We rent out palletising cells to bottlers, feed mills and builders' merchants for their busy months, and I want our own floor-standing palletising robot for them. It picks up a layer or a row of sacks, keeps it level, turns it about an upright axis and sets it on the pallet. It has to carry 470 kg, gripper included and centred under the flange, at a reach of 3,150 mm from the axis it swings about to the gripper's axis. Stations may stand anywhere round it. With the full load at full reach, a quarter turn should take no more than about 2 seconds. Plan on 500 a year, and aim for a build cost of about €45,000 without the control cabinet.

These machines get hard use. Every few weeks there's a new site and a new program, and sooner or later somebody drives an axis into its end at full speed with a full load. That must not crack a casting, on any axis. Our fitter must be able to change any motor on site without taking the arm apart. Customers move the robot with their own forklifts, with forks of 100 x 45 mm, so keep it under 2,700 kg. The foot has to fit within the 1.2 m square of our floor plates; you can choose the bolt pattern.

Sites are dusty or get hosed down, so IP65, and the supply is 400 V three-phase. Our grippers all have the ISO 9409-1-160-11-M12 pattern, and their vacuum hose, up to 50 mm thick, comes straight up through the middle of the flange.

The designer's answer:

**What the load asks of each joint**

The gripper only has to stay level and turn about an upright axis. Six axes would add a roll in the forearm, with one more motor and reducer to buy and carry, and no job in this brief uses it. Four axes with levelling rods would save a drive, but the rods run along the outside of the arm, where a careless site bends them. I choose five: A1 swings the column, A2 and A3 move the upper arm and forearm, A5 levels the wrist and A6 turns the gripper.

A shoulder 500 mm out from A1, an upper arm of 1,300, a forearm of 1,050 and a wrist of 300 add up to 3,150 mm. Stretched out level, the payload alone puts 470 x 9.81 x 2.65 = 12.2 kN·m on A2, 6.2 on A3 and 1.4 on A5. With the links I estimate 21.4 kN·m on A2 and 8.4 on A3.

**Holding up the arm**

A motor of 50 N·m through 230:1 at 82% efficiency gives A2 9.4 kN·m continuously, less than half of what it needs. More than doubling motor and reducer would cost too much and weigh down the column, so a counterbalance takes the rest. A steel spring would have to store about 57 kN x 316 mm = 18 kJ. At 0.2 kJ/kg that is 90 kg of wire before any preload. An oil cylinder with two gas accumulators is smaller. Its bore is 70 and its rod 40, so the annulus of 2,592 mm² pulls 61 kN at 235 bar. On a crank of 220 mm it takes about 12.6 kN·m with the arm level. I estimate that at most 9.1 kN·m is left to the drive in any pose, which is a thin margin. A disc bursts at 315 bar.

A1 can use the same motor, through a spur stage and a hollow reducer, 215:1 in all. The payload's inertia is 470 x 3.15² = 4,660 kg·m². I estimate 3,100 for the links and 1,500 for rotor and gears. The peak of 22 kN·m then accelerates the arm at 2.4 rad/s², and a quarter turn with a top speed of 84°/s takes 1.7 s.

**Motors that stay out of harm's way**

At the elbow, the 300 mm long motor of A1 and A2 would stand more than 70 mm out beyond the rim of the forearm's hatch, where pallets and racking hit it. I use a short, wide motor of 145 mm inside the elbow. Shut in, I count only 80% of its 65 N·m. Through 245:1 that is still 10.4 kN·m, and the reducer's 9.0 becomes the limit, against the 8.4 needed. Its flange has a radius of 142 and leaves through a hatch of 144, behind a spun aluminium cover. A hand hole in the forearm gives access to its plugs.

A5 and A6 share a third type, of 15 N·m. A5 gets 2.15 kN·m through 176:1. On A6 a coaxial motor would block the hose, so it stands 117 mm to one side and drives a hollow reducer through spur gears. That leaves a passage of 60 mm. Five axes thus need three types of motor, which helps the price and the spares van. The motors, with brakes and resolvers, and the cycloidal reducers are bought.

**Castings**

The base, column, upper arm and forearm are hollow ductile iron, sand cast. At 500 a year the patterns pay, while welded boxes would need many plates and long seams for the same curved, closed sections. Sand casting asks for draft, core openings and 4 mm of stock on the seats. The castings are stress relieved before milling, and most holes are drilled in jigs.

The wrist housing is cast aluminium A356. It sits about 2.5 m from the shoulder, where each kilogram costs A2 some 25 N·m. The price is a softer seat, so hardened washers go under the A5 screws.

The foot is 1,012 mm over its pads, with eight M24 bolts in four pairs. Two openings of 107 x 57 mm run right through the base for the forks, and bent steel liners steer the forks past the pedestal.

**Running into the end**

Stations all round mean that A1 must turn more than a full circle, which a fixed block would prevent. A1 gets ±185° and a swinging lever: a lug under the column tips it over and, at the end of the range, drives it into a steel crush damper. With the drive cut off, the energy is ½ x 9,260 x 1.466² = 9.95 kJ, and the damper absorbs 60 mm x 175 kN = 10.5 kJ. A2 and A3 have their own pairs, of 8 kJ for an estimated 7.5 and 3.6 kJ for 3.3. The dampers are screwed in and renewed after a crash. A5 has only polyurethane buffers.

**Cables**

The motor and data cables enter at one panel on the base and rise through the middle of A1. Between two glands, over an upright run of about 750 mm, they twist by up to 185°, or 250° a metre. That is more than jacketed servo cables bear, so there the motor cores run without jackets in one earthed copper braid. Their life, and that of the data cable, which keeps its jacket, is still to be proved in a twisting test. A conduit then runs through the upper arm and over the elbow. One board in a box on the column reads all five resolvers and sends the data down a single cable.

**Building and servicing it**

The A1 reducer goes under the column, and the column on to the base. The A2 drive and upper arm follow, then the forearm, built up aside with the A3 and A5 reducers, and the wrist, built up with that of A6. The harness is laid next, and after it the counterbalance comes in from the far side. Then the drum, the board's box and the elbow are closed. On A1, A2, A3 and A5 a sprung pin finds a notch in the next link, so the fitter can zero the axis after a motor change. A6 is set to a line on its flange.

**Check against the brief**

What I ask for below under run-in, motor change and IP65 is not yet in the model that follows, and no robot may be released without all three.

- Payload of 470 kg: to be tested. I estimate that a centred load takes 9.1 of 9.4 kN·m on A2 and 8.4 of 9.0 on A3. Loaded lifts draw on the peak torque, so motor heating decides.
- Reach of 3,150 mm: met.
- Level load: met with the forearm anywhere from 98° above level to 115° below.
- Stations all round: met, ±185°, of which the cut-out must leave at least ±180°.
- Quarter turn in 2 s: to be tested. It comes to 1.7 s if the peak torque holds up to 3,000 rpm.
- Run-in on any axis: missed. A1, A2 and A3 have dampers, but these don't cover a drive that keeps pushing, and sharp corners at the A1 post and the upper arm's lug may yield locally and need a crash test. The A5 buffers don't take full speed and load, and A6 has no mechanical stop. On every axis but A6, where no casting can be struck, a cut-out just past the working range must switch off the drives before a damper is touched. The travel this takes has to be worked out and taken from the working range, since the A1 lever and the counterbalance can't go further; only on A5, and where A3 stretches out for full reach, must the dampers stand back instead. A5 needs crush dampers and a bracket sized for its full speed and load, and the corners at the post and the lug need larger radii before the crash test. That test must also prove the dampers, which have less than a tenth in hand on estimated energies.
- Motor change on site: not met until there are braces. The layout lets every motor out with the arm in place, but the brake leaves with the motor, so the link must be secured first, on A2 also against rising, and the gear's oil drawn off where it stands above the seat. A2, A3 and A5 each need a bolt-on brace that holds the link both ways while the motor is out; its strength and its seats on the castings have to be worked out.
- Under 2,700 kg: met on paper. The pieces add up to about 2,370 kg, which is the mass I state, against a budget of 2,150. If the surplus sits in the arm, it eats the margin on A2. The torques on A2 and A3 must be worked out again from the pieces' masses before release; if more than 9.4 kN·m is left to the A2 drive, the arm must lose weight or the counterbalance pull harder, and if A3 needs more than 9.0, the forearm or wrist must lose weight.
- Forks: met for size. Tipping on the forks is to be tested with the arm folded.
- Foot within 1.2 m: met, 1,012 mm.
- IP65: not met until the foot has a seal and the motors an IP class, then to be tested. Gaskets, O-rings and glands close the gears, the cable duct and the board's box. The forearm's hand hole stays open, so the motor and plugs inside must keep water out themselves. So must the four motors outside; the model gives none an IP class yet, and all five have to be ordered to IP65. The pedestal, where the motor cores have no jackets, is open toward the floor and needs a seal under the foot.
- 400 V: met by the choice of motors.
- Gripper pattern and 50 mm hose: met, with eleven M12 threads and a 12 mm pin hole on a circle of 160 mm, and a 60 mm passage.
- €45,000: not costed. Five axes, three motor types, the counterbalance and sand castings serve it, but only quotes for all parts, added up with the assembly, can settle it.

Other weak spots: the wrist housing is most loaded at the blend behind its hub, where the forearm's lugs pass with only 2 mm to spare; its fatigue strength and the castings' tolerances there have yet to be worked out. The column and forearm castings have no margin against shrinkage at their heavy places, which need feeders or chills, and first castings cut open to prove them sound. The spur gears' teeth aren't ground after hardening, so they will run louder.

design.py (build123d, millimetres) builds the pieces and their assembly, and ends with product, the parts list, where each made piece names the folder of its shop programs. Its other words: bodies: what moves as one, the first standing still; joins: how the copies of a body hold; joints: a tree, each at 0 in the pose drawn; stops: copies that meet at the end of a range; loops: pins that close a linkage; couples: gears, screws, belts and cables; followers: pushed along until they touch; springs: their two ends; order: each copy with the way it comes from, and how far; show: about six seconds of the product at work; stands: false if it is held, hung or bolted down; mounted: what a wall, door or bench holds; pushed: stays until it is moved on; yearly: how many are made in a year; spec: the ratings, loads, sizes and flows of such a product; drives: what moves each axis; tools: tool points with their payload; harnesses: wires and cables with their ends, holds and runs, cut to length. Part 1 of 4:

FILE: design.py
"""Five-axis palletizing robot, 470 kg, reach 3150. The arm points to -x.

A link's own axes: X along it, Y across it in the arm's plane, Z along its joints.
"""
import functools
import math
from bisect import bisect
from collections import namedtuple

from build123d import *


ADD, CUT, KEEP, HERE = Mode.ADD, Mode.SUBTRACT, Mode.INTERSECT, Location()


def polar(r, angle):
    return r * math.cos(math.radians(angle)), r * math.sin(math.radians(angle))


def facing(at, out, x=None):
    """A place whose Z points along out."""
    return Plane(origin=at, x_dir=x, z_dir=out).location


def link(at, rise):
    """The axes of a link that rises from the forward level by this angle."""
    ahead, up = polar(1, rise)
    return facing(at, (0, 1, 0), (-ahead, 0, up))


def ring(at, r, count, z=0, first=0):
    return [at * Pos(*polar(r, first + 360 * k / count), z) for k in range(count)]


def point(at, x=0, y=0, z=0):
    return (at * Pos(x, y, z)).position


def way(at, x=0, y=0, z=1):
    return (point(at, x, y, z) - at.position).normalized()


# ---------------------------------------------------------------- axes and pose
SHOULDER_OUT, SHOULDER_UP, ARM, FOREARM, WRIST_OUT = 500, 1045, 1300, 1050, 300
POSE = {"A1": 61, "A2": -118.5, "A3": 99, "A5": 19.5, "A6": 0}
RANGE = {"A1": (-185, 185), "A2": (-130, 20), "A3": (0, 155), "A5": (-115, 98), "A6": (-350, 350)}
OVER = Rot(180, 0, 0)
SIDE = Plane.XZ.location  # outlines in x and z; its Z is -y
BASE_AT = Rot(0, 0, POSE["A1"])  # the base's X points to its connectors
SHOULDER_AT = link((-SHOULDER_OUT, 0, SHOULDER_UP), 0)
ARM_AT = SHOULDER_AT * Rot(0, 0, -POSE["A2"])
HEAD, TIP = Pos(ARM, 0, 0), Pos(FOREARM, 0, 0)
FOREARM_AT = ARM_AT * HEAD * Rot(0, 0, -POSE["A3"])
WRIST_AT = FOREARM_AT * TIP * Rot(0, 0, -POSE["A5"])
SPINDLE = Pos(WRIST_OUT, 0, 0) * Rot(90, 0, 0)  # A6 in the wrist housing, Z down from the level of A5

# ---------------------------------------------------------------- reducers
# Z runs from the case's mounting face to the output face. Radii: rim, body (the spigot), race and seat (main bearings),
# hub (output pilot), orbit (crankshafts), sun (input gear), eye (disc holes), bore. Lengths: flange, spigot, out, lip.
Reducer = namedtuple("Reducer", "rim body race seat hub orbit sun eye bore flange spigot out lip pins kg")
REDUCER = {
    "A1": Reducer(310, 262, 248, 220, 230, 145, 75, 42, 60, 50, 15, 190, 14, 52, 255),
    "A2": Reducer(288, 236, 220, 195, 200, 113.4, 21, 44, 26, 48, 80, 78, 14, 52, 195),
    "A3": Reducer(228, 194, 184, 165, 170, 96.9, 17, 38, 26, 35, 27, 123, 14, 52, 115),
    "A5": Reducer(148, 124, 115, 100, 124, 59.4, 11, 22, 23, 25, 35, 91, 22, 40, 42),
    "A6": Reducer(135, 110, 103, 90, 98, 68, 40, 14, 40, 56, 35, 45, 4, 52, 24),
}
REDUCER_PILOT, RUN, LOBE_GAP = 8, 0.04, 0.3  # depth of the output pilots; running play; play at the pins
CORD, GROOVE_W, FACE_GROOVE, ROUND_GROOVE = 3, 4, 2.3, 2.4  # O-rings and their grooves: squeezed 23% in a face, 20% on a spigot
PRESS, SQUEEZE = 0.02, 0.5  # a bearing's ring is pressed by so much; a seal is so much over size on each side
A1_SEAT, A2_SEAT, A3_SEAT, A5_SEAT, A6_SEAT = 490, 112, 112, 15, 185
REDUCER_AT = {
    "A1": Pos(0, 0, A1_SEAT) * OVER,
    "A2": SHOULDER_AT * Pos(0, 0, A2_SEAT),
    "A3": FOREARM_AT * Pos(0, 0, A3_SEAT),
    "A5": WRIST_AT * Pos(0, 0, A5_SEAT) * OVER,
    "A6": WRIST_AT * SPINDLE * Pos(0, 0, A6_SEAT),
}
R1, R2, R3, R5, R6 = REDUCER.values()
OUTPUT_RING = {"A1": 170, "A2": 150, "A3": 132, "A5": 68, "A6": 92}  # radius of the O-ring in the output face
# The A2 output screws leave a gap under the crank pin; those under the hood are driven through holes that flush plugs close.
A2_SCREW_R, A2_SCREW_FIRST, A2_SCREW_PITCH, UNDER_HOOD, ACCESS_D, HOOD_FACE = 172, 130, 18.3, range(9, 18), 32, 453
A2_SCREW_SPOTS = [Pos(*polar(A2_SCREW_R, A2_SCREW_FIRST + A2_SCREW_PITCH * k)) for k in range(18)]
ACCESS = [A2_SCREW_SPOTS[k] * Pos(0, 0, HOOD_FACE) for k in UNDER_HOOD]
# A pilot centres each link on its carrier, and a DIN 6321 C diamond pin, pressed into the link up to its shoulder, clocks it. The pin's
# lands look along the bolt circle, so that the carrier's hole may lie 0.24 nearer the axis or further from it
DOWEL_D, DOWEL_OUT, DOWEL_LAND, DOWEL_SHANK, DOWEL_IN = 8, 10, 1.6, 6, 9
DOWEL_HOLE, DOWEL_ROOM = DOWEL_SHANK - PRESS, 8.1  # in the link, and in the carrier
DOWEL_AT = {a: REDUCER_AT[a] * Rot(0, 0, angle) * Pos(r, 0, REDUCER[a].out)
            for a, (r, angle) in {"A1": (195, 10), "A2": (A2_SCREW_R, 115 - POSE["A2"]), "A3": (148, 0), "A5": (113, 0), "A6": (58, 30)}.items()}

# ---------------------------------------------------------------- spur stages of the hollow axes
# face: from the reducer's mounting face to the centre gear; bearing: bore, outside, width; sleeve: bore, collar, flange, length;
# track: the sleeve's diameter under its oil seal, which passes freely through the bearing
# foot: the bearing in the carrier on which input gear and centre gear stand; the upper one floats on the sleeve, END_PLAY under its shoulder
Stage = namedtuple("Stage", "module pinion wheel width face angle bearing foot sleeve track")
STAGE = {
    "A1": Stage(3, 21, 91, 32, 36, 15, (100, 125, 13), (110, 140, 16), (88, 106, 132, 266), 95),
    "A6": Stage(2, 31, 86, 20, 55, -78, (70, 90, 10), (75, 95, 10), (60, 74, 98, 143), 65),
}
BACKLASH, SLEEVE_FLANGE, SLEEVE_RING_Z, GEAR_PILOT, END_PLAY = 0.06, 8, -9, 4, 0.3  # backlash in modules

# ---------------------------------------------------------------- motors: the flange's face at z = 0, the shaft along +Z
# They are robot motors, made to order with a shaft seal and an O-ring groove on the spigot.
# rotor: its radius; front: from the flange's face to the windings; turns: the length of their end turns; wall: round the stator
# The large motor's rotor is 120 across and 146 long, so its 50 N m ask 15 kPa of the air gap, which it bears without a fan
Motor = namedtuple("Motor", "size length flange spigot circle collar shaft reach key rotor front turns wall kg name")
LARGE = Motor(190, 300, 18, 180, 215, 20, 32, 80, 10, 60, 20, 10, 8, 45, "AC servo motor 400 V 8 kW 3000 rpm, 50 N m at 29 A, with 24 V brake and resolver")
FLAT = Motor(260, 145, 15, 180, 266, 12, 32, 45, 0, 90, 19, 9, 12, 40,
             "short flange-cooled AC servo motor 400 V 11 kW 3000 rpm, 65 N m at 38 A, with splined hollow shaft, 24 V brake and resolver")
SMALL = Motor(154, 246, 15, 110, 170, 20, 24, 78, 8, 42, 32, 12, 12, 20, "AC servo motor 400 V 3.5 kW 4500 rpm, 15 N m at 13 A, with 24 V brake and resolver")
MOTOR = {"A1": LARGE, "A2": LARGE, "A3": FLAT, "A5": SMALL, "A6": SMALL}
KEYED = ["A2", "A5"]  # their input gears have a hub on the motor's key, behind the teeth
# The A3 input gear is a solid pinion shaft, piloted and splined in the motor's shaft and drawn to its end by a screw. The peak of 112 N m
# puts 22 MPa on the flanks of DIN 5480 25 x 1.25 x 18 and 53 MPa of shear in the shank
SPLINE, SPLINE_Z, SPLINE_PILOT = (25, 1.25, 18), (-24, 5), 28
SPIGOT_L, FLAT_FLANGE_R = 10, 142
A1_MOTOR_SEAT, A2_MOTOR_SEAT, A3_MOTOR_SEAT, A5_MOTOR_SEAT, A6_MOTOR_SEAT, A6_SLEEVE_SEAT = 606, -45, 60, -102, 52, 82
OFFSET = {a: Pos(*polar(s.module * (s.pinion + s.wheel) / 2, s.angle)) for a, s in STAGE.items()}
MOTOR_AT = {
    "A1": Pos(0, 0, A1_MOTOR_SEAT) * OVER * OFFSET["A1"] * Rot(0, 0, 180),
    "A2": SHOULDER_AT * Pos(0, 0, A2_MOTOR_SEAT) * Rot(0, 0, 180),
    "A3": FOREARM_AT * Pos(0, 0, A3_MOTOR_SEAT) * Rot(0, 0, -90),
    "A5": WRIST_AT * Pos(0, 0, A5_MOTOR_SEAT) * Rot(0, 0, -25),
    "A6": WRIST_AT * SPINDLE * Pos(0, 0, A6_MOTOR_SEAT) * OFFSET["A6"] * Rot(0, 0, 90),
}
SWIVEL = {"A1": (25, 0), "A2": (35, 0), "A5": (60, 60), "A6": (0, 0)}  # the angled sockets for power and signal turn on their feet
Socket = namedtuple("Socket", "plug d up out")
M17, M23, M40 = Socket("M17 8", 22, 24, 34), Socket("M23 6", 28, 24, 34), Socket("M40 6", 42, 32, 40)
POWER_SOCKET = {LARGE: M40, FLAT: M40, SMALL: M23}
POWER_AT = {a: MOTOR_AT[a] * Pos(18, MOTOR[a].size / 2, 85 - MOTOR[a].length) * Rot(0, s[0], 0) for a, s in SWIVEL.items()}
SIGNAL_AT = {a: MOTOR_AT[a] * Pos(-18, MOTOR[a].size / 2, 32 - MOTOR[a].length) * Rot(0, s[1], 0) for a, s in SWIVEL.items()}
WHEEL_AT = {a: REDUCER_AT[a] * Pos(0, 0, -s.face) * Rot(0, 0, s.angle) * OVER for a, s in STAGE.items()}
SHAFT_AT = MOTOR_AT | {a: facing(MOTOR_AT[a].position, way(MOTOR_AT[a]), way(WHEEL_AT[a], 1, 0, 0)) for a in STAGE}
SLEEVE_AT = {"A1": Pos(0, 0, A1_MOTOR_SEAT), "A6": WRIST_AT * SPINDLE * Pos(0, 0, A6_SLEEVE_SEAT) * OVER}

# ---------------------------------------------------------------- base and drum
LAND, CHAMFER = 2, 1.5  # a machined seat stands so far above the cast face round it; the lead-in of a bore
EDGE_BREAK, CAST_BREAK = 0.4, 0.8  # on the mouths of holes and on milled rims that a hand meets; on the rims of cast pads
FOOT_R, FOOT_H, PAD_OUT, PAD_W, PAD_H, BOLT_OUT, BOLT_PITCH = 490, 38, 506, 330, 68, 475, 216
WINDOW_W, WINDOW_Z, RIM_R, RIM_TOP = 290, (48, 105), 416, 150
DRUM_R, DRUM_Z, DRUM_T, DRUM_SCREW_Z = (435, 416), (113, 526), 2, 132
DRUM_SCREW_ANGLES, SEAM_GAP = (95, 180, 265, -85, -30, 30, 85), 0.2
# A strap behind each seam is spot welded to the front half; the rear half is screwed to it
STRAP_T, STRAP_ANGLE, STRAP_Z, SEAM_SCREW_ANGLE, SEAM_SCREW_Z = 3, 7, (154, 524), 88.2, (250, 380, 506)
STRAPS_AT = [BASE_AT * Rot(0, 0, a) for a in (90, -90)]
DRUM_LEAN = math.degrees(math.atan2(DRUM_R[0] - DRUM_R[1], DRUM_Z[1] - DRUM_Z[0]))
BASE_TOP, BASE_PLATE, BASE_LAND = A1_SEAT - R1.out, 42, (132, 176, 214)  # the inside of the carrier's seat, and the ring under its screws
# The windows are the mouths of two pockets for the 100 x 45 forks of a truck, one on each side of the pedestal. A liner leads each fork
# past it and screens the inside
POCKET_Y, LINER_T, LINER_Z, LINER_R, LINER_RUN, LINER_FLARE = (293, 400), 2, (42, 112), 411, 110, 24
LINERS_AT = [BASE_AT * Rot(0, 0, a) * Pos(0, 0, LINER_Z[0]) for a in (0, 180)]
# The duct is a sealed room for the sockets' terminals and their service loop: a gasket closes it under the panel, a gland at the pedestal
DUCT_IN, DUCT_OUT, DUCT_W, DUCT_H, DUCT_MID, DUCT_ROOM, PANEL_T, GASKET_T = 285, 460, 156, 192, 176, (116, 150), 4, 1.5
DUCT_TOP, DUCT_MOUTH = DUCT_MID + DUCT_H / 2, BASE_AT * facing((DUCT_OUT, 0, DUCT_MID), (1, 0, 0), (0, 1, 0))
PANEL_AT, DUCT_BACK = DUCT_MOUTH * Pos(0, 0, GASKET_T), DUCT_MOUTH * Pos(0, 0, DUCT_IN - DUCT_OUT)
X30_AT, X31_AT = (PANEL_AT * Pos(x, y, PANEL_T) for x, y in ((0, -36), (-32, 14)))
EARTH_BAR, EARTH_WAYS, EARTH_PITCH, EARTH_BAR_AT = (104, 12, 12), 8, 9, PANEL_AT * Pos(0, 52) * OVER
# The trunk twists along the A1 axis, from the pedestal's foot to a second gland on top of a riser
RISER_D, RISER_BORE, RISER_H, RISER_SPIGOT, TRUNK_D, TRUNK_FLANGE, TRUNK_GRIP = 98, 75, 320, 25, (25, 35), 8, 32
RISER_AT = SLEEVE_AT["A1"] * Pos(0, 0, SLEEVE_FLANGE)
TRUNK_GLANDS_AT = [DUCT_BACK * Pos(0, -23), RISER_AT * Pos(0, 0, RISER_H)]
# The crush dampers take an overrun at full load and speed. Links and payload, rotor and gears, and the weight's fall over the stroke bring
# 8.3 + 1.6 kJ on A1 (the damper takes 10.5), 4.8 + 1.2 + 1.5 on A2 (8) and 0.9 + 1.7 + 0.7 on A3 (3.6)
Damper = namedtuple("Damper", "d length stroke kN")
A1_DAMPER, A2_DAMPER, A3_DAMPER = Damper(50, 85, 60, 175), Damper(40, 75, 50, 160), Damper(40, 45, 27, 135)
# Trailing stop: the column's lug tips a lever over and, at 186 degrees, drives it into a damper. Lug and damper meet the lever almost in line,
# so that its pin bears under 30 kN. At the end of the stroke the lug still covers the lever's whole thickness, 40 below its tip
CRADLE, CRADLE_X, CRADLE_T = Rot(0, 0, 180), 322, 24
LUG_R, LUG_FLANK, LUG_TAPER = (317, 380), [(19, 485), (27, 500), (33, 521), (46, 580)], 12  # the flank: half width and z, at the lever
LEVER_T, LEVER_W, LEVER_UP, LEVER_STRIKE, LEVER_SWING = 30, 60, 384, 296, 16
LEVER_PIN_D, LEVER_PIN_L, LEVER_PLAY = 25, 50, 0.5
LEVER_AT = BASE_AT * CRADLE * facing((CRADLE_X, 0, 176), (1, 0, 0), (0, 1, 0))
A1_STOPS = [LEVER_AT * Rot(0, 0, s * LEVER_SWING) * facing((-s * (LEVER_W / 2 + A1_DAMPER.length), LEVER_STRIKE, LEVER_PLAY + LEVER_T / 2), (s, 0, 0), (0, 1, 0))
            for s in (1, -1)]
DRAIN_AT, DRAIN_D, DRAIN_RING = BASE_AT * Pos(0, 148, BASE_TOP), 14, 12  # where the oil leaves the A1 carrier
DRAIN_OUT, DRAIN_Z = 262, BASE_TOP - BASE_PLATE / 2

# ---------------------------------------------------------------- column
DECK_R, DECK_TOP, DECK_UNDER, HOUSING_R, RECESS_R, RECESS_FLOOR, MOUTH_R, A2_MOTOR_LAND = 480, 600, 572, 292, 251, -155, 188, 128
TAIL_NEAR, TAIL_FAR, PIVOT, PIVOT_BOSS_R, WALL = -200, 250, (445, 846), 66, 24
TOP_LINE = [(-430, 1294), (-276, 1211), (-110, 1119), (74, 1019), (283, 933), (447, 905)]
# Ribs: x, z and the y of the free edge.
RIBS = [
    [(x, z, y) for (x, z), y in zip(TOP_LINE, (-228, -268, -285, -272, -228, -196))],
    [(-296, 1007, -225), (-235, 977, -268), (-115, 923, -285), (68, 846, -275), (278, 787, -232), (450, 771, -194)],
    [(-455, 856, -205), (-343, 813, -252), (-231, 765, -277), (-62, 714, -287), (127, 676, -265), (335, 656, -194)],
    [(-600, 795, -178), (-505, 735, -228), (-400, 664, -275), (-280, 586, -320)],
]
WALL_PLAN = [(-440, -150), (-190, -163), (-50, -180), (100, -172), (190, -176), (330, -212)]
TAIL_LINE = [(452, 922), (515, 845), (553, 727), (562, DECK_UNDER)]
# Raised strips on the deck's near side, from x to x, and the M20 threads in them for the transport brackets
DECK_STRIPS, DECK_THREADS = [(-440, -375), (-240, -150), (190, 290)], [(-195, -290), (235, -280), (-195, -385), (235, -362)]
# M20 threads for three eye bolts, round the centre of gravity of column and A1 reducer
COLUMN_EYES = [Pos(-SHOULDER_OUT, -28, SHOULDER_UP + HOUSING_R + 2), Pos(437, -168, 923), Pos(437, 205, 923)]
NECK_LINE, NECK_Y = [(-590, 775), (-490, 712), (-456, 645), (-458, DECK_TOP - 10)], (-110, 100)

# ---------------------------------------------------------------- upper arm and forearm
# Rows: x, y from and to, z from and to, fullness of the section.
ARM_ROWS = [
    (-140, -268, 300, 190, 452, 7), (0, -264, 296, 185, 455, 7), (120, -232, 266, 172, 455, 6.5), (260, -194, 222, 165, 450, 5.5),
    (400, -178, 204, 163, 438, 4.8), (570, -166, 192, 163, 422, 4.5), (760, -151, 180, 165, 410, 4.5), (950, -139, 170, 168, 404, 4.5),
    (1090, -139, 172, 170, 402, 5), (1200, -170, 184, 178, 398, 6), (ARM, -192, 192, 190, 388, 8),
]
ARM_MID, ARM_WALL, ROOT_R, ROOT_FLOOR, HEAD_FLOOR, CUP_R = 262, 17, 312, 225, 270, 168
LIMITER_LUGS = [(-92, 305, 425), (50, 322, 410)]  # y, and x from and to
ROOT_SEAT = (152, 189, 47)  # the ring under the A2 screws: its radii, and the height of its wall
WINDOW_R = 50  # the corners of the rod's window
# The arm has open lands, and each carrier's bore is centred on a bush; one jig reams the holes of both, 1300 apart
BUSH_D, BUSH_SHANK, BUSH_L, LAND_CLEAR = 52, 25, 12, 13
BUSH_AT = {a: REDUCER_AT[a] * Pos(0, 0, REDUCER[a].out) for a in ("A2", "A3")}
ARM_EYES, FOREARM_EYES = (400, 950), (130, 520)  # M16 threads for eye bolts in the upper edges, at these rows
FOREARM_ROWS = [
    (0, -240, 240, -163, 100, 7.5), (130, -203, 231, -160, 100, 8), (250, -146, 220, -146, 100, 8), (380, -104, 205, -120, 108, 8),
    (520, -82, 189, -90, 122, 7.5), (680, -80, 173, -50, 148, 7), (850, -110, 158, 2, 178, 6), (FOREARM, -152, 152, 22, 190, 5.5),
]
SIDE_BOSSES = [Pos(*p) for p in ((618, 122, 142), (618, 2, 142), (812, 104, 175), (812, -32, 177), (1058, 108, 193))]  # for the user's hose clamps
LOAD_BOSSES = [facing(p, (0, 1, 0)) for p in ((-72, 265, -95), (312, 231, -78))]
FOREARM_MID, FOREARM_WALL, DISH_R, DISH_FLOOR, DISH_RIM = 48, 12, (106, 128), -90, -168
COVER_R, COVER_T, HATCH_R, BULKHEAD = 157, 2, 144, 22  # the A3 motor comes out through the hatch behind the dished cover
COVER_SEAT, COVER_AT = DISH_RIM + COVER_T, FOREARM_AT * Pos(0, 0, DISH_FLOOR) * OVER
HAND_HOLE, HAND_HOLE_R = Pos(420, 42), 48  # for the plugs of the A3 motor
GEAR_COVER_D, GEAR_COVER_T, GEAR_COVER_AT = 100, 4, FOREARM_AT * TIP * Pos(15, 10, 72)  # over a sight hole in the A5 gear's floor, on sealing compound
BRIDGE_ROWS = [
    (-70, -126, 70, -132, -72, 5), (0, -160, 118, -172, -72, 4.5), (65, -177, 120, -196, -72, 4.5), (125, -181, 72, -198, -52, 5),
    (185, -181, -36, -182, 20, 6), (245, -180, -80, -150, 85, 7), (WRIST_OUT, -177, -92, -126, 110, 8),
]
BRIDGE_MID, BRIDGE_WALL = -104, 14
HUB_R, HUB_BACK, HUB_RECESS_R, NOSE_R, NOSE_TOP = 150, -68, 126, 138, 86
LUG_WAY_R, LUG_WAY_BLEND = 185, 32  # the way for the forearm's lugs behind the hub, and its blend into the bridge
HUB_RELIEF = (75, 93)  # between the two lands of the A5 carrier
FLANGE_D, FLANGE_T, FLANGE_CIRCLE, FLANGE_PILOT, PASSAGE = 216, 20, 160, 100, 60  # holes and pilot to ISO 9409-1-160-11-M12
FLANGE_AT = REDUCER_AT["A6"] * Pos(0, 0, R6.out)

# ---------------------------------------------------------------- counterbalance
# Oil on the rod's side of the piston, 205 bar with the arm upright and 235 stretched out, pulls up to 61 kN. With the arm level it
# takes 12.6 of the 21.4 kN m that weight and a centred payload ask of A2, and in no pose is more than 9.1 left to the drive.
# A bursting disc lets go at 315 bar. Both eyes have self-aligning bearings, which take up the flexing of column and pins.
CRANK, BALANCER_Y, PIN_D, EYE_BEARING = 220, 300, 50, (50, 90, 28)
BORE, BARREL_D, BARREL_X, ROD_D, ROD_L, PISTON_L = 70, 88.9, (66, 448), 40, 552, 30
PISTON_WEB, ROD_PILOT, PISTON_RING = 13, 8, 14.5
SEAL_LEAD = 30  # degrees: the cones that lead the seals on to the rod and into the bore
ROD_LEAD, ROD_FLATS = 2, (36, 25)  # the depth of the rod's cone; the spanner flats: across and length
MOUTH_D, MOUTH_Z = 75, 12  # the manifold is wider than the bore until past the gallery
BACKUP_RING = (MOUTH_D - 2 * ROUND_GROOVE, MOUTH_D, 1.4)  # on the air side of the gland's O-ring, in the same groove
SCARF_ANGLE, SCARF_GAP = 30, 0.2  # the cut by which it opens over the spigot
REAR_EYE_R, REAR_EYE_T, ROD_EYE_R, ROD_EYE_T, ROD_EYE_NECK = 72, 80, 60, 50, 85
# The barrel is honed right through after welding; the rear eye is screwed to its flange and centred in its bore.
BARREL_FLANGE_T, EYE_SPIGOT = 19, 5
BREATHER, BREATHER_WAY = (54, -22), 5  # the room behind the piston breathes through the rear eye and a filter on its near face
# Each eye's bearing is pressed against a shoulder and kept by a circlip. The rear eye's shoulder is opened to a slot along the barrel:
# its flats keep the cylinder from rolling on the spacer, its ends leave the bearing 3 degrees to align
EYE_SHOULDER, EYE_SLOT, EYE_GUIDE, CIRCLIP_T, CIRCLIP_GROOVE = 79, 84, 90.1, 3, (93.5, 3.15)  # DIN 472
MANIFOLD_X, MANIFOLD_T, MANIFOLD_HALF, GALLERY_Z, PORT = 438, 60, 165, 26, (135, -80)
GLAND_FLANGE, CAP_D, CAP_T, CHEEK_OUT, FORK_GAP, FORK_PLAY = 18, 84, 10, 460, 60, 0.3
PIVOT_AT = link((PIVOT[0], BALANCER_Y, PIVOT[1]), 0)
DEAD_ANGLE = math.degrees(math.atan2(SHOULDER_UP - PIVOT[1], SHOULDER_OUT + PIVOT[0]))
CRANK_PIN = Pos(*polar(CRANK, 90 + DEAD_ANGLE))  # in line with the pivot when the arm stands upright
SPAN = point(ARM_AT * CRANK_PIN, z=BALANCER_Y) - PIVOT_AT.position
CYLINDER_AT = PIVOT_AT * Rot(0, 0, math.degrees(math.atan2(SPAN.Z, -SPAN.X)))
BARREL_AT = CYLINDER_AT * facing((0, 0, 0), (1, 0, 0), (0, 1, 0))  # Z along the rod, X up
BARREL_FLANGE_AT, MANIFOLD_AT = (BARREL_AT * Pos(0, 0, x) for x in (BARREL_X[0], MANIFOLD_X))
GLAND_AT = MANIFOLD_AT * Pos(0, 0, MANIFOLD_T)
ROD_EYE_AT = CYLINDER_AT * Pos(SPAN.length, 0, 0) * Rot(0, 0, 180)
ROD_AT = BARREL_AT * Pos(0, 0, SPAN.length - ROD_EYE_NECK - ROD_L)
BELLOWS_AT = GLAND_AT * Pos(0, 0, GLAND_FLANGE)
BELLOWS_L = (BELLOWS_AT.inverse() * ROD_AT).position.Z + ROD_L - ROD_FLATS[1] - 10
FOLDS, FOLD_R, FOLD_T, CUFF_L, NOSE_D = 18, (25, 45), 1.2, 14, 60
SPACER_L = BALANCER_Y - EYE_BEARING[2] / 2 - TAIL_FAR
PIN_ENDS = (TAIL_NEAR - 3 - BALANCER_Y, BALANCER_Y - TAIL_FAR)
CAPS_AT = [PIVOT_AT * Pos(0, 0, PIN_ENDS[0]) * OVER, PIVOT_AT * Pos(0, 0, PIN_ENDS[1])]
CRANK_PIN_AT = ARM_AT * CRANK_PIN * Pos(0, 0, CHEEK_OUT)

# ---------------------------------------------------------------- resolver box
BOX, BOX_WALL, BOX_CORNER, BOX_FLOOR, BOX_EAR, LID_T = (150, 190, 48), 5, 18.5, 4, 14, 3
SPONGE_T, LID_GAP = 3, 2  # the lid is screwed down on to four posts, and squeezes a gasket of soft closed-cell EPDM sponge against the rim
BOX_RIM = BOX[2] - LID_GAP
BOX_AT = Pos(548, 20, A1_MOTOR_SEAT)
BOARD, BOARD_Z, BOARD_X, PLUG_PITCH, GLAND_Z = (84, 160, 1.6), 12, 22, 25, 19
BOARD_HOLES, POST_D = [(x, y) for x in (-14, 26) for y in (-75, 0, 75)], 7
LID_HOLES = [(x * (BOX[0] / 2 - 7), y * (BOX[1] / 2 - 7)) for x in (-1, 1) for y in (-1, 1)]
PLUG_Y = [PLUG_PITCH * (k - 2.5) for k in range(6)]
SOCKETS, SOCKET_X = ["data", "A1", "A2", "A3", "A5", "A6"], 8.9 - BOARD[0] / 2
DATA_PINS = ["+24V", "GND", "BUS_A", "BUS_B"]
RESOLVER_PINS = ["{}_EXC+", "{}_EXC-", "{}_SIN+", "{}_SIN-", "{}_COS+", "{}_COS-", "{}_TEMP", "GND"]
BOARD_AT = BOX_AT * Pos(BOARD_X, 0, BOARD_Z)

# ---------------------------------------------------------------- cable clamps: standing on Z, the cable along X
Clamp = namedtuple("Clamp", "bore height pitch width screw places")
BRACKET_W, BRACKET_FOOT, BRACKET_H, BRACKET_T, BRACKET_BEND = 120, 55, 195, 8, 12
BRACKET_AT = FOREARM_AT * Pos(295, 162, 110)
CLAMPS = {
    "Trunk clamp": Clamp(32, 28, 66, 30, 6, [Pos(-60, 110, A1_MOTOR_SEAT)]),
    "Conduit clamp": Clamp(54, 36, 88, 36, 8, [
        Pos(378, 305, A1_MOTOR_SEAT) * Rot(0, 0, 115), Pos(10, 420, A1_MOTOR_SEAT) * Rot(0, 0, 180),
        ARM_AT * Pos(223, 10, 429) * OVER, ARM_AT * Pos(1045, 18, 378) * OVER * Rot(0, 0, 38),
        BRACKET_AT * facing((0, 0, BRACKET_H - 42), (0, 1, 0), (0, 0, -1)) * Rot(0, 0, 26)]),
    "Cable clamp": Clamp(21, 20, 48, 22, 6, [
        FOREARM_AT * Pos(560, 70, 134) * Rot(0, 0, -10), FOREARM_AT * Pos(850, 40, 186),
        WRIST_AT * facing((232, -A6_SLEEVE_SEAT, 76), (0, 1, 0), (0, 0, -1)), FOREARM_AT * Pos(455, 122, 118) * Rot(0, 0, -102)]),
}
CLAMP_FOOT, ARM_CLAMP_WALL = 10, 28
CLAMP_SEAT = [(x * 15, y * 38, 10) for x, y in ((-1, -1), (1, -1), (1, 1), (-1, 1))]  # what is milled flat for a cable clamp on the forearm

# ---------------------------------------------------------------- screwed-in parts: the head or body on +Z, the thread along -Z
PITCH = {3: 0.5, 4: 0.7, 5: 0.8, 6: 1, 8: 1.25, 10: 1.5, 12: 1.75, 14: 1.5, 16: 2, 18: 1.5, 20: 2.5, 22: 1.5, 24: 3}
CLEARANCE = {3: 3.2, 4: 4.5, 5: 5.5, 6: 6.6, 8: 9, 10: 11, 12: 13.5, 16: 17.5, 20: 22, 24: 25}
BUFFER_D, BUFFER_H, WASHER_T, END_WASHER = 40, 30, 6, {"A1": (13, 40, 6), "A6": (10.5, 30, 3)}
# Earth screws, each with a toothed washer on a pad of bare iron: for the site's conductor, in the duct, and in the arm's head
EARTH_WASHER, EARTH_AT = (8.2, 18, 1.4), [BASE_AT * Pos(487, 45, PAD_H), DUCT_BACK * Pos(30, 52), ARM_AT * HEAD * Pos(-70, -62, HEAD_FLOOR + 3)]
A2_STOP_R, A3_STOP_R, A5_STOP_R = 312, 285, 176
A5_WASHER = (10.5, 20, 2)  # hardened; they spread the screws' 45 kN over the aluminium, which comes from the foundry in the T6 state
BONDED_SEAL = {14: (14.7, 22, 1.5), 18: (18.7, 26, 1.5), 22: (22.7, 30, 2)}  # each lies on a spot face as deep as it is thick
SPOT_FACE = {"Gallery plug": 28, "Bursting disc": 28, "Pressure gauge": 25, "Fill valve": 25, "Accumulator": 46}
# Zeroing: a probe, screwed on in place of the cap, pushes the cartridge's sprung pin on to the next link and finds the bottom of a notch
ZERO_R, ZERO_POSE = {"A1": 393, "A2": 306, "A3": 278, "A5": 167}, {"A1": -20, "A2": -90, "A3": 80, "A5": -45}
ZERO_PIN, ZERO_REACH, ZERO_GAP, ZERO_STROKE, NOTCH_D, GUIDE_D, GUIDE_L = 6, 44, 3, 6, 8, 10, 34
ZERO_SEAT = {a: Rot(0, 0, angle) * Pos(ZERO_R[a], 0, z) * side
             for a, angle, z, side in (("A1", -20, A1_MOTOR_SEAT, HERE), ("A2", 162, 222, HERE), ("A3", 244, 68, OVER), ("A5", 27, -10, HERE))}
ZERO_JOINT = {"A1": (HERE, 1), "A2": (ARM_AT, 1), "A3": (FOREARM_AT, 1), "A5": (FOREARM_AT * TIP, -1)}  # -1: the notch is on the outer link
ZERO_AT = {a: at * ZERO_SEAT[a] for a, (at, _) in ZERO_JOINT.items()}
NOTCH_AT = {a: at * Rot(0, 0, sense * (POSE[a] - ZERO_POSE[a])) * ZERO_SEAT[a] * Pos(0, 0, -ZERO_REACH) for a, (at, sense) in ZERO_JOINT.items()}


def stop(at, r, angle, z, turn):
    """The foot of a buffer that looks round a joint, one way or the other."""
    return at * Rot(0, 0, angle) * facing((r, 0, z), (0, turn, 0), (1, 0, 0))


# A damper stands square to its lug halfway through the stroke.
A2_STOPS = [stop(SHOULDER_AT, A2_STOP_R, angle, 140, turn) * Pos(0, 0, A2_DAMPER.stroke / 2 - A2_DAMPER.length) for angle, turn in ((186.5, -1), (-94.5, 1))]
A3_STOPS = [stop(HEAD, A3_STOP_R, angle, 138, turn) * Pos(0, 0, A3_DAMPER.stroke / 2 - A3_DAMPER.length) for angle, turn in ((208, 1), (152, -1))]
A5_STOPS = [stop(HERE, A5_STOP_R, 184, -32, -1), stop(HERE, A5_STOP_R, 228, -32, 1)]
Screws = namedtuple("Screws", "kind d length grip seats")


def cap_screws(d, length, grip, seats):
    return Screws("ISO4762", d, length, grip, seats)


def case_screws(axis, d, length, r, count):
    grip = REDUCER[axis].flange
    return cap_screws(d, length, grip, ring(REDUCER_AT[axis], r, count, grip, 180 / count))


def output_screws(axis, d, length, grip, r, count, shift=0.5):
    return cap_screws(d, length, grip, ring(REDUCER_AT[axis], r, count, REDUCER[axis].out + grip, shift * 360 / count))


def motor_screws(axis, d, length, count=4):
    m = MOTOR[axis]
    return cap_screws(d, length, m.flange, ring(MOTOR_AT[axis] * OVER, m.circle / 2, count, m.flange, 180 / count))


def clamp_screws(name, length, which):
    c = CLAMPS[name]
    return cap_screws(c.screw, length, CLAMP_FOOT, [c.places[k] * Pos(0, s * c.pitch / 2, CLAMP_FOOT) for k in which for s in (-1, 1)])


def on_drum(angle, z):
    return BASE_AT * Rot(0, 0, angle) * Pos(DRUM_R[0], 0, DRUM_Z[0]) * Rot(0, 90 - DRUM_LEAN, 0) * Pos(DRUM_Z[0] - z, 0, 0)


def dampers(size, places):
    return Screws("steel crush damper {} x {}, stroke {} at {} kN, stud M12, renewed after a crash".format(*size), 12, 16, 0, places)


# Cap screws are grade 12.9. Those in gears, pins, piston, rod and covers, and the cartridges, go in with medium thread locker.
# The rod is turned on to its 10.9 stud with 450 N m, for a preload of twice its pull; the A5 output screws get 75 N m.
SCREWS = {
    "Floor bolt": Screws("hexagon hold-down bolt M24, grade 8.8", 24, PAD_H + WASHER_T, PAD_H + WASHER_T, [  # its end in the foundation is left out
        BASE_AT * Rot(0, 0, 90 * k) * Pos(BOLT_OUT, s * BOLT_PITCH / 2, PAD_H + WASHER_T) for k in range(4) for s in (-1, 1)]),
    "A1 case screw": case_screws("A1", 16, 80, 288, 24),
    "A2 case screw": case_screws("A2", 16, 80, 262, 24),
    "A3 case screw": case_screws("A3", 12, 60, 213, 24),
    "A5 case screw": case_screws("A5", 10, 45, 138, 16),
    "A6 case screw": case_screws("A6", 8, 75, 125, 12),
    "A1 output screw": output_screws("A1", 20, 70, BASE_PLATE, 195, 18, shift=0),
    "A2 output screw": cap_screws(20, 60, ROOT_FLOOR - A2_SEAT - R2.out, [ARM_AT * at * Pos(0, 0, ROOT_FLOOR) for at in A2_SCREW_SPOTS]),
    "A3 output screw": output_screws("A3", 16, 60, HEAD_FLOOR - A3_SEAT - R3.out, 148, 24),
    "A5 output screw": output_screws("A5", 10, 40, A5_SEAT - R5.out - A5_MOTOR_SEAT + A5_WASHER[2], 113, 24),
    "A6 output screw": output_screws("A6", 10, 25, FLANGE_T - 11, FLANGE_CIRCLE / 2, 12),
    "A1 motor screw": motor_screws("A1", 12, 35),
    "A2 motor screw": motor_screws("A2", 12, 35),
    "A3 motor screw": motor_screws("A3", 8, 25, 8),
    "A5 motor screw": motor_screws("A5", 10, 30),
    "A6 motor screw": motor_screws("A6", 10, 30),
    "A1 gear screw": cap_screws(8, 45, STAGE["A1"].width, ring(WHEEL_AT["A1"], 76, 6, STAGE["A1"].width)),
    "A6 gear screw": cap_screws(6, 30, STAGE["A6"].width, ring(WHEEL_AT["A6"], 53, 6, STAGE["A6"].width)),
    **{f"{a} pinion screw": cap_screws(d, length, END_WASHER[a][2] + 1, [SHAFT_AT[a] * Pos(0, 0, MOTOR[a].reach + END_WASHER[a][2] + 1)])
       for a, d, length in (("A1", 12, 30), ("A6", 10, 25))},
    "Input gear screw": Screws("ISO4026", 6, 6, 0, [SHAFT_AT[a] * facing((-MOTOR[a].shaft / 2 - 5.99, 0, MOTOR[a].collar + 10), (-1, 0, 0)) for a in KEYED]),
    "A3 pinion screw": cap_screws(8, 80, FLAT.reach - SPLINE_Z[0] + 1, [SHAFT_AT["A3"] * Pos(0, 0, FLAT.reach)]),
    "A1 sleeve screw": cap_screws(6, 20, SLEEVE_FLANGE, ring(SLEEVE_AT["A1"], 60, 4, SLEEVE_FLANGE, 45)),
    "A6 sleeve screw": cap_screws(5, 16, SLEEVE_FLANGE, ring(SLEEVE_AT["A6"], 44, 4, SLEEVE_FLANGE, 45)),
    "Drum screw": Screws("ISO7380", 6, 16, DRUM_T, [on_drum(a, DRUM_SCREW_Z) for a in DRUM_SCREW_ANGLES]),
    "Seam screw": Screws("ISO7380", 5, 8, DRUM_T, [on_drum(s * SEAM_SCREW_ANGLE, z) for s in (1, -1) for z in SEAM_SCREW_Z]),
    "Liner screw": Screws("ISO7380", 6, 12, LINER_T, [at * Pos(x, y, LINER_T) for at in LINERS_AT for x, y in ((-190, 310), (0, 380), (190, 310))]),
    "Panel screw": cap_screws(6, 16, PANEL_T + GASKET_T, [PANEL_AT * Pos(x, y, PANEL_T) for x in (-68, 0, 68) for y in (-85, 0, 85) if x or y]),
    "Socket screw": cap_screws(4, 10, 5, [X30_AT * Pos(x, y, 5) for x in (-65, 65) for y in (-16, 16)]),
    "Earth screw": cap_screws(8, 16, EARTH_WASHER[2], [at * Pos(0, 0, EARTH_WASHER[2]) for at in EARTH_AT]),
    "Earth bar screw": cap_screws(5, 16, EARTH_BAR[2], [EARTH_BAR_AT * Pos(x, 0, EARTH_BAR[2]) for x in (-45, 45)]),
    "Cover screw": Screws("ISO7380", 4, 8, COVER_T, ring(COVER_AT, COVER_R - 6, 4, DISH_FLOOR - DISH_RIM, 45)),
    "Gear cover screw": cap_screws(5, 10, GEAR_COVER_T, ring(GEAR_COVER_AT, 42, 12, GEAR_COVER_T)),
    "Lever pin": Screws("ISO 7379 shoulder screw 25 x 50, M20, 12.9", 20, 27, 0, [LEVER_AT * Pos(0, 0, LEVER_T + 2 * LEVER_PLAY - LEVER_PIN_L)]),
    "Gland screw": cap_screws(10, 35, GLAND_FLANGE, ring(GLAND_AT, 48, 6, GLAND_FLANGE)),
    "Barrel screw": cap_screws(10, 35, BARREL_FLANGE_T, [BARREL_FLANGE_AT * Pos(x, y, BARREL_FLANGE_T) for x in (-58, 58) for y in (-26, 26)]),
    "Piston screw": cap_screws(16, 40, PISTON_WEB, [ROD_AT * Pos(0, 0, -PISTON_WEB) * OVER]),
    "Rod stud": Screws("ROD", 20, 50, 22, [ROD_AT * Pos(0, 0, ROD_L + 22)]),
    "Cap screw": cap_screws(16, 40, CAP_T + 0.5, [at * Pos(0, 0, CAP_T) for at in CAPS_AT]),
    "Crank pin screw": cap_screws(8, 25, CAP_T, ring(CRANK_PIN_AT, 38, 6, CAP_T)),
    "Box screw": cap_screws(6, 16, BOX_FLOOR, [BOX_AT * Pos(x, y * (BOX[1] + BOX_EAR) / 2, BOX_FLOOR) for x in (-20, 45) for y in (-1, 1)]),
    "Board screw": cap_screws(3, 6, BOARD[2], [BOARD_AT * Pos(x, y, BOARD[2]) for x, y in BOARD_HOLES]),
    "Lid screw": cap_screws(4, 12, LID_T, [BOX_AT * Pos(x, y, BOX[2] + LID_T) for x, y in LID_HOLES]),
    "Trunk gland screw": cap_screws(5, 20, TRUNK_FLANGE, [seat for at in TRUNK_GLANDS_AT for seat in ring(at, 43, 4, TRUNK_FLANGE, 45)]),
    "Trunk clamp screw": clamp_screws("Trunk clamp", 20, [0]),
    "Conduit clamp screw": clamp_screws("Conduit clamp", 20, (0, 1, 4)),
    "Bracket screw": cap_screws(8, 20, BRACKET_T, [BRACKET_AT * Pos(x, 14 - BRACKET_FOOT, BRACKET_T) for x in (-40, 40)]),
    "Arm clamp screw": cap_screws(8, 40, ARM_CLAMP_WALL, [CLAMPS["Conduit clamp"].places[k] * Pos(0, y, -ARM_CLAMP_WALL) * OVER for k in (2, 3) for y in (-24, 24)]),
    "Cable clamp screw": clamp_screws("Cable clamp", 20, range(4)),
    "A1 damper": dampers(A1_DAMPER, A1_STOPS),
    "A2 damper": dampers(A2_DAMPER, A2_STOPS),
    "A3 damper": dampers(A3_DAMPER, [ARM_AT * at for at in A3_STOPS]),
    "Buffer": Screws("polyurethane stop buffer 40 x 30, stud M10", 10, 14, 0, [WRIST_AT * at for at in A5_STOPS]),
    "Zeroing cartridge": Screws("", 12, 12, 0, list(ZERO_AT.values())),
    "Blanking screw": cap_screws(12, 12, 0, [WRIST_AT * SPINDLE * Pos(-152, -70, A6_SEAT)]),  # in the thread for the user's hose holder
    "Oil plug": Screws("screw plug DIN908 M18x1.5 with sealing ring", 18, 12, 0, [  # two for each gear: to fill it, and to drain it or draw it off
        Pos(-120, 180, A1_MOTOR_SEAT), BASE_AT * facing((0, DRAIN_OUT, DRAIN_Z), (0, 1, 0)),
        *(SHOULDER_AT * Pos(*polar(160, a), A2_MOTOR_SEAT) * OVER for a in (-65, 115)), ARM_AT * HEAD * Pos(0, 0, HEAD_FLOOR + 10),
        *(FOREARM_AT * TIP * Pos(x, y, 72) for x, y in ((-85, 10), (-55, -24))), WRIST_AT * SPINDLE * Pos(75, 45, A6_SLEEVE_SEAT) * OVER,
        WRIST_AT * Pos(WRIST_OUT, -135, NOSE_R + 4), FOREARM_AT * facing((0, -242, A3_MOTOR_SEAT + BULKHEAD - 3), (0, -1, 0))]),
    "Gallery plug": Screws("screw plug DIN908 M18x1.5, 400 bar", 18, 12, BONDED_SEAL[18][2], [
        MANIFOLD_AT * facing((s * MANIFOLD_HALF, PORT[1], GALLERY_Z), (s, 0, 0)) for s in (-1, 1)]),
    "Bursting disc": Screws("bursting disc plug 315 bar, M18x1.5", 18, 12, BONDED_SEAL[18][2], [MANIFOLD_AT * facing((0, PORT[1] - 28, GALLERY_Z), (0, -1, 0))]),
    "Accumulator": Screws("hydraulic accumulator 5 l 330 bar, nitrogen, M22x1.5", 22, 16, BONDED_SEAL[22][2], [MANIFOLD_AT * Pos(s * PORT[0], PORT[1], 0) * OVER for s in (1, -1)]),
    "Pressure gauge": Screws("back-entry pressure gauge 63, 0 to 400 bar, M14x1.5", 14, 12, BONDED_SEAL[14][2], [MANIFOLD_AT * facing((112, PORT[1] + 35, GALLERY_Z), (0, 1, 0))]),
    "Fill valve": Screws("hydraulic fill coupling with check valve, 400 bar, M14x1.5", 14, 12, BONDED_SEAL[14][2], [MANIFOLD_AT * facing((-112, PORT[1] + 35, GALLERY_Z), (0, 1, 0))]),
    "Breather": Screws("sintered bronze breather filter M14x1.5, 40 micron", 14, 8, 0, [CYLINDER_AT * Pos(*BREATHER, -REAR_EYE_T / 2) * OVER]),
    "Cable gland": Screws("EMC cable gland M14x1.5 for 5 to 7 mm, IP68, with screen contact", 14, 5, 0, [BOX_AT * facing((-BOX[0] / 2, y, GLAND_Z), (-1, 0, 0), (0, 0, 1)) for y in PLUG_Y]),
}


# ================================================================ features
def corners(points):
    """The lines and arcs round corners (u, v) or (u, v, radius): for each its start, and its middle and end if it is rounded."""
    out = []
    for before, p, after in zip(points[-1:] + points[:-1], points, points[1:] + points[:1]):
        at = Vector(*p[:2])
        if len(p) == 2:
            out.append((at,))
            continue
        a, b = (Vector(*before[:2]) - at).normalized(), (Vector(*after[:2]) - at).normalized()
        half = math.acos(a.dot(b)) / 2
        leg = p[2] / math.tan(half)
        out.append((at + a * leg, at + (a + b).normalized() * (p[2] / math.sin(half) - p[2]), at + b * leg))
    return out


def outline(points):
    """A sketch through corners (u, v) or (u, v, radius)."""
    ends = corners(list(points))
    edges = [Edge.make_three_point_arc(*c) for c in ends if len(c) == 3]
    edges += [Edge.make_line(a[-1], b[0]) for a, b in zip(ends, ends[1:] + ends[:1]) if (a[-1] - b[0]).length > 1e-6]
    return Face(Wire.combine(edges)[0])


def curved(*runs):
    """A sketch of splines and single corners, joined by lines."""
    edges = [Edge.make_spline([Vector(*p) for p in run]) for run in runs if len(run) > 1]
    edges += [Edge.make_line(a[-1], b[0]) for a, b in zip(runs, runs[1:] + runs[:1]) if a[-1] != b[0]]
    return Face(Wire.combine(edges)[0])


def oblong(x0, x1, y0, y1, r=0):
    return [(x, y, r) if r else (x, y) for x, y in ((x0, y0), (x1, y0), (x1, y1), (x0, y1))]


def centred(w, h, r=0):
    return oblong(-w / 2, w / 2, -h / 2, h / 2, r)


def hexagon(flats):
    return [polar(flats / math.sqrt(3), 60 * k) for k in range(6)]


def disc(r):
    return Face(Wire.make_circle(r))


def sector(r0, r1, a0, a1):
    arcs = [Edge.make_three_point_arc(*(polar(r, a) for a in (a0, (a0 + a1) / 2, a1))) for r in (r0, r1)]
    return Face(Wire.combine(arcs + [Edge.make_line(polar(r0, a), polar(r1, a)) for a in (a0, a1)])[0])


def pad(sketch, z0, z1, at=HERE, mode=ADD, edge=0):
    """Extrudes a sketch or a list of corners from z0 to z1, at one place or several; edge rounds both rims."""
    face = sketch if isinstance(sketch, Face) else outline(sketch)
    with BuildPart() as feature:
        extrude(face.moved(Pos(0, 0, z0)), z1 - z0, dir=(0, 0, 1))
        if edge:
            fillet([e for f in feature.faces().filter_by(Plane.XY) for e in f.edges()], edge)
    add([feature.part.moved(place) for place in (at if isinstance(at, list) else [at])], mode=mode)


def turned(profile, at=HERE, mode=ADD):
    """Revolves corners (r, z) or (r, z, radius) about Z, at one place or several."""
    with BuildPart() as feature:
        revolve((profile if isinstance(profile, Face) else outline(profile)).moved(SIDE), Axis.Z)
    add([feature.part.moved(place) for place in (at if isinstance(at, list) else [at])], mode=mode)


Drilling = namedtuple("Drilling", "at d depth tap tap_depth", defaults=(0, 0))  # into -Z of its place


def seats(name, frame, which=None):
    return [frame.inverse() * at for k, at in enumerate(SCREWS[name].seats) if which is None or k in which]

def tapped(name, frame=HERE, which=None, depth=0):
    """The tapped holes for these screws, in the axes of the piece at frame."""
    s = SCREWS[name]
    pitch = PITCH[s.d]
    thread = math.ceil(s.length - s.grip + 1.6 * pitch)
    return [Drilling(at * Pos(0, 0, -s.grip), round(s.d - pitch + 0.01, 1), depth or math.ceil(thread + 2 * pitch), s.d, thread) for at in seats(name, frame, which)]


def cleared(name, frame=HERE, which=None):
    s = SCREWS[name]
    return [Drilling(at, CLEARANCE[s.d], s.grip + 1) for at in seats(name, frame, which)]


@functools.cache
def bit(d, depth, tap, tap_depth):
    mouth = [(d / 2, -tap_depth), (tap / 2, -tap_depth), (tap / 2, 1)] if tap else [(d / 2, 1)]
    return Solid.revolve(outline([(0, 1), (0, -depth - 0.3 * d), (d / 2, -depth), *mouth]).moved(SIDE), 360, Axis.Z)


def drill(holes):
    """Cuts drilled holes with their points, and threads at the major diameter."""
    if holes:
        add([bit(*h[1:]).moved(h.at) for h in holes], mode=CUT)


def row_at(rows, x):
    """The row at x, on curves through the rows that never overshoot them."""
    k = min(max(bisect([r[0] for r in rows], x) - 1, 0), len(rows) - 2)
    rates = [[(v - u) / (b[0] - a[0]) for u, v in zip(a[1:], b[1:])] for a, b in zip(rows, rows[1:])]
    level = [0] * len(rates[0])
    slopes = [level, *([2 * p * q / (p + q) if p * q > 0 else 0 for p, q in zip(a, b)] for a, b in zip(rates, rates[1:])), level]
    h = rows[k + 1][0] - rows[k][0]
    t = min(max((x - rows[k][0]) / h, 0), 1)
    return [(1 + 2 * t) * (1 - t) ** 2 * a + t * (1 - t) ** 2 * h * p + t * t * (3 - 2 * t) * b + t * t * (t - 1) * h * q
            for a, b, p, q in zip(rows[k][1:], rows[k + 1][1:], slopes[k], slopes[k + 1])]


def section(rows, x, mid, wall):
    """The four quarters of the outline across a link at x: widest at mid, and drafted from there."""
    y0, y1, z0, z1, fullness = row_at(rows, x)
    y, pull, quarters = (y0 + y1) / 2, 4 * 0.5 ** (1 / fullness) - 2.75, []
    for side, z in ((y1 - wall, z1 - wall), (y1 - wall, z0 + wall), (y0 + wall, z0 + wall), (y0 + wall, z1 - wall)):
        lean = math.copysign(0.03 * abs(z - mid), y - side)
        quarters.append(Edge.make_bezier((x, side, mid), (x, side + lean * pull, mid + (z - mid) * pull), (x, side + lean, z), (x, y + (side + lean - y) * pull, z), (x, y, z)))
    return quarters


def limb(rows, mid, x0, x1, round_ends=(), wall=0):
    """A link's body from x0 to x1, or with wall the room in it. The ends at round_ends close as barrels about Z."""
    count = max(round((x1 - x0) / 70), 8)
    middle = Solid.make_loft([Wire(section(rows, x0 + (x1 - x0) * k / count, mid, wall)) for k in range(count + 1)], ruled=bool(wall))
    faces = [f for f in middle.faces() if f.geom_type != GeomType.PLANE or round(f.center().X) not in round_ends]
    for x in round_ends:
        quarters = section(rows, x, mid, wall)
        faces += [Face.revolve(q, 180, Axis((x, 0, 0), (0, 0, 1))) for q in (quarters[:2] if x == x0 else quarters[2:])]
    return Solid(Shell(faces))


def rib(stations, root, thick=16):
    """A drafted rib through stations (x, z, y of its edge). It stands out from y = root; without one it blends into the column's wall."""
    path = Edge.make_spline([Vector(x, y, z) for x, z, y in stations])
    wires = []
    for k in range(9):
        at, along, t = path.position_at(k / 8), path.tangent_at(k / 8), thick / 2
        tip = -at.Y
        foot = min(-row_at(WALL_PLAN, at.X)[0] - 3, tip - 14)
        blend = 0.3 * (tip - foot)
        flank = [(-root, t + 0.03 * (tip + root))] if root else [(foot - 6, t + 2 + 0.5 * blend), (foot + 0.35 * blend, t + 2 + 0.12 * blend), (foot + blend, t + 2)]
        flank += [(tip - 4, t), (tip, t - 4)]
        blade = Wire.make_polygon(flank + [(u, -v) for u, v in flank[::-1]])
        wires.append(blade.moved(facing((at.X, 0, at.Z), (along.X, 0, along.Z), (0, -1, 0))))
    return Solid.make_loft(wires)


def sunk_seat(at, inside, bore, depth, stock):
    """A ring seat at the floor of a bore; its middle is relieved."""
    turned([(0, -LAND), (inside, -LAND), (inside, stock), (bore - stock, stock), (bore - stock, depth), (0, depth)], at, CUT)


def lead_in(r, at):
    """The chamfer that takes a spigot or its O-ring into a bore of this radius."""
    turned([(0, -CHAMFER - 1), (r - 1, -CHAMFER - 1), (r + 2 * CHAMFER, CHAMFER), (0, CHAMFER)], at, CUT)


def face_groove(r, at):
    turned(oblong(r - GROOVE_W / 2, r + GROOVE_W / 2, -FACE_GROOVE, 1), at, CUT)


def round_groove(d, z, backup=0):
    turned(oblong(d / 2 - ROUND_GROOVE, d / 2 + 1, z - GROOVE_W / 2, z + GROOVE_W / 2 + backup), mode=CUT)


def notch(axis, frame=HERE):
    return Drilling(frame.inverse() * NOTCH_AT[axis], NOTCH_D, 0.2)


def cartridge_holes(axis, depth, frame=HERE):
    """The reamed guide of a zeroing cartridge, and its thread."""
    return [Drilling(frame.inverse() * ZERO_AT[axis], GUIDE_D, depth), *tapped("Zeroing cartridge", frame, [list(ZERO_AT).index(axis)])]


def dowel_hole(axis, frame):
    return Drilling(frame.inverse() * DOWEL_AT[axis] * OVER, DOWEL_HOLE, DOWEL_IN + 2)


def eye_threads(d, places):
    """For DIN 580 eye bolts, which are taken out after the lift."""
    return [Drilling(at, d - PITCH[d], d + 17, d, d + 12) for at in places]


def label_pad(rows, mid, x0, x1, y0, y1, z0, z1):
    """A panel 56 wide from (x0, y0) to (x1, y1), raised 2 from a link's face between z0 and z1."""
    with BuildPart() as panel:
        add(limb(rows, mid, x0 - 10, x1 + 10, (), -2))
        pad([(x0, y0 - 28, 5), (x1, y1 - 28, 5), (x1, y1 + 28, 5), (x0, y0 + 28, 5)], z0, z1, mode=KEEP)
    return panel.part


def eye_bosses(rows, mid, stations):
    """The faces of the bosses for eye bolts on a link's upper edge."""
    return [facing((x, row_at(rows, x)[1] + 4, mid), (0, 1, 0), (1, 0, 0)) for x in stations]


def open_land(axis, stock):
    """The upper arm's seat on a carrier, a raised ring in a wider recess."""
    at, hub = ARM_AT.inverse() * BUSH_AT[axis] * OVER, REDUCER[axis].hub
    turned([(0, -LAND), (hub + LAND_CLEAR, -LAND, 3), (hub + LAND_CLEAR, 20), (0, 20)], at, CUT)
    turned(oblong(OUTPUT_RING[axis] - 10, hub, -LAND - 1, stock), at)


def round_pad(r, depth, stock, at):
    """A cast pad, bevelled through its stock, so that facing it leaves no sharp rim."""
    turned([(0, -depth), (r, -depth), (r, -CAST_BREAK), (r - CAST_BREAK - stock, stock), (0, stock)], at)


def oblong_pad(width, length, r, depth, stock, places):
    """The same with four rounded corners, and draft."""
    sections = [outline(centred(width + 2 * more, length + 2 * more, r + more)).outer_wire().moved(Pos(0, 0, z))
                for z, more in ((-depth, 0.04 * depth), (-CAST_BREAK, 0), (stock, -CAST_BREAK - stock))]
    add([Solid.make_loft(sections, ruled=True).moved(at) for at in places])


def clamp_pads(name, frame, which, depth, stock):
    c = CLAMPS[name]
    oblong_pad(c.width + 6, c.pitch + 26, 10, depth, stock, [frame.inverse() * c.places[k] for k in which])


def deck_pads(name, which, depth, stock):
    """Plain pads with draft, under the clamps on the column's deck."""
    c = CLAMPS[name]
    sections = [outline(centred(c.width + 6 + more, c.pitch + 26 + more, 10)).outer_wire().moved(Pos(0, 0, z)) for z, more in ((-depth, 0.08 * depth), (stock, -0.08 * stock))]
    add([Solid.make_loft(sections, ruled=True).moved(c.places[k]) for k in which])


def finished(casting, holes):
    with BuildPart() as piece:
        add(casting)
        drill(holes)
    return piece.part


# ================================================================ castings
# stock lies on every seat and pad that locates, seals or bears a screw's head; they are all milled.
def cradle():
    """The wall that carries the trailing stop, with a post behind each damper and a web to the pedestal."""
    face, across, web, top, end = CRADLE_X - 3, Plane.YZ.location, (264, 288), 410, 310
    with BuildPart() as wall:
        pad([(s * y, z) for s in (1, -1) for y, z in [(120, 20), (150, 232), (end, 290), (end, top)][::s]], face - CRADLE_T, face, across)
        pad([(face - 10, -280), (face - 10, 280), (270, 280), (130, 205), (225, 0), (130, -205), (270, -280)], *web)
        for at in A1_STOPS:
            low, high = (point((BASE_AT * CRADLE).inverse() * at, u) for u in (-30, 30))
            s = math.copysign(1, low.Y)
            pad([(s * 120, web[0]), (s * 240, web[0]), (s * end, 290), (s * end, high.Z, 8), (high.Y, high.Z, 4), (low.Y, low.Z)], 272, CRADLE_X + 44, across)
            pad([(s * 168, 292, 12), (s * end, 292), (s * end, 372), (s * 206, 372, 16)], face + 6, CRADLE_X + 50, across, CUT)
        pad(disc(DRUM_R[1] - 3), 0, LUG_FLANK[0][1], mode=KEEP)
    return wall.part.moved(CRADLE)
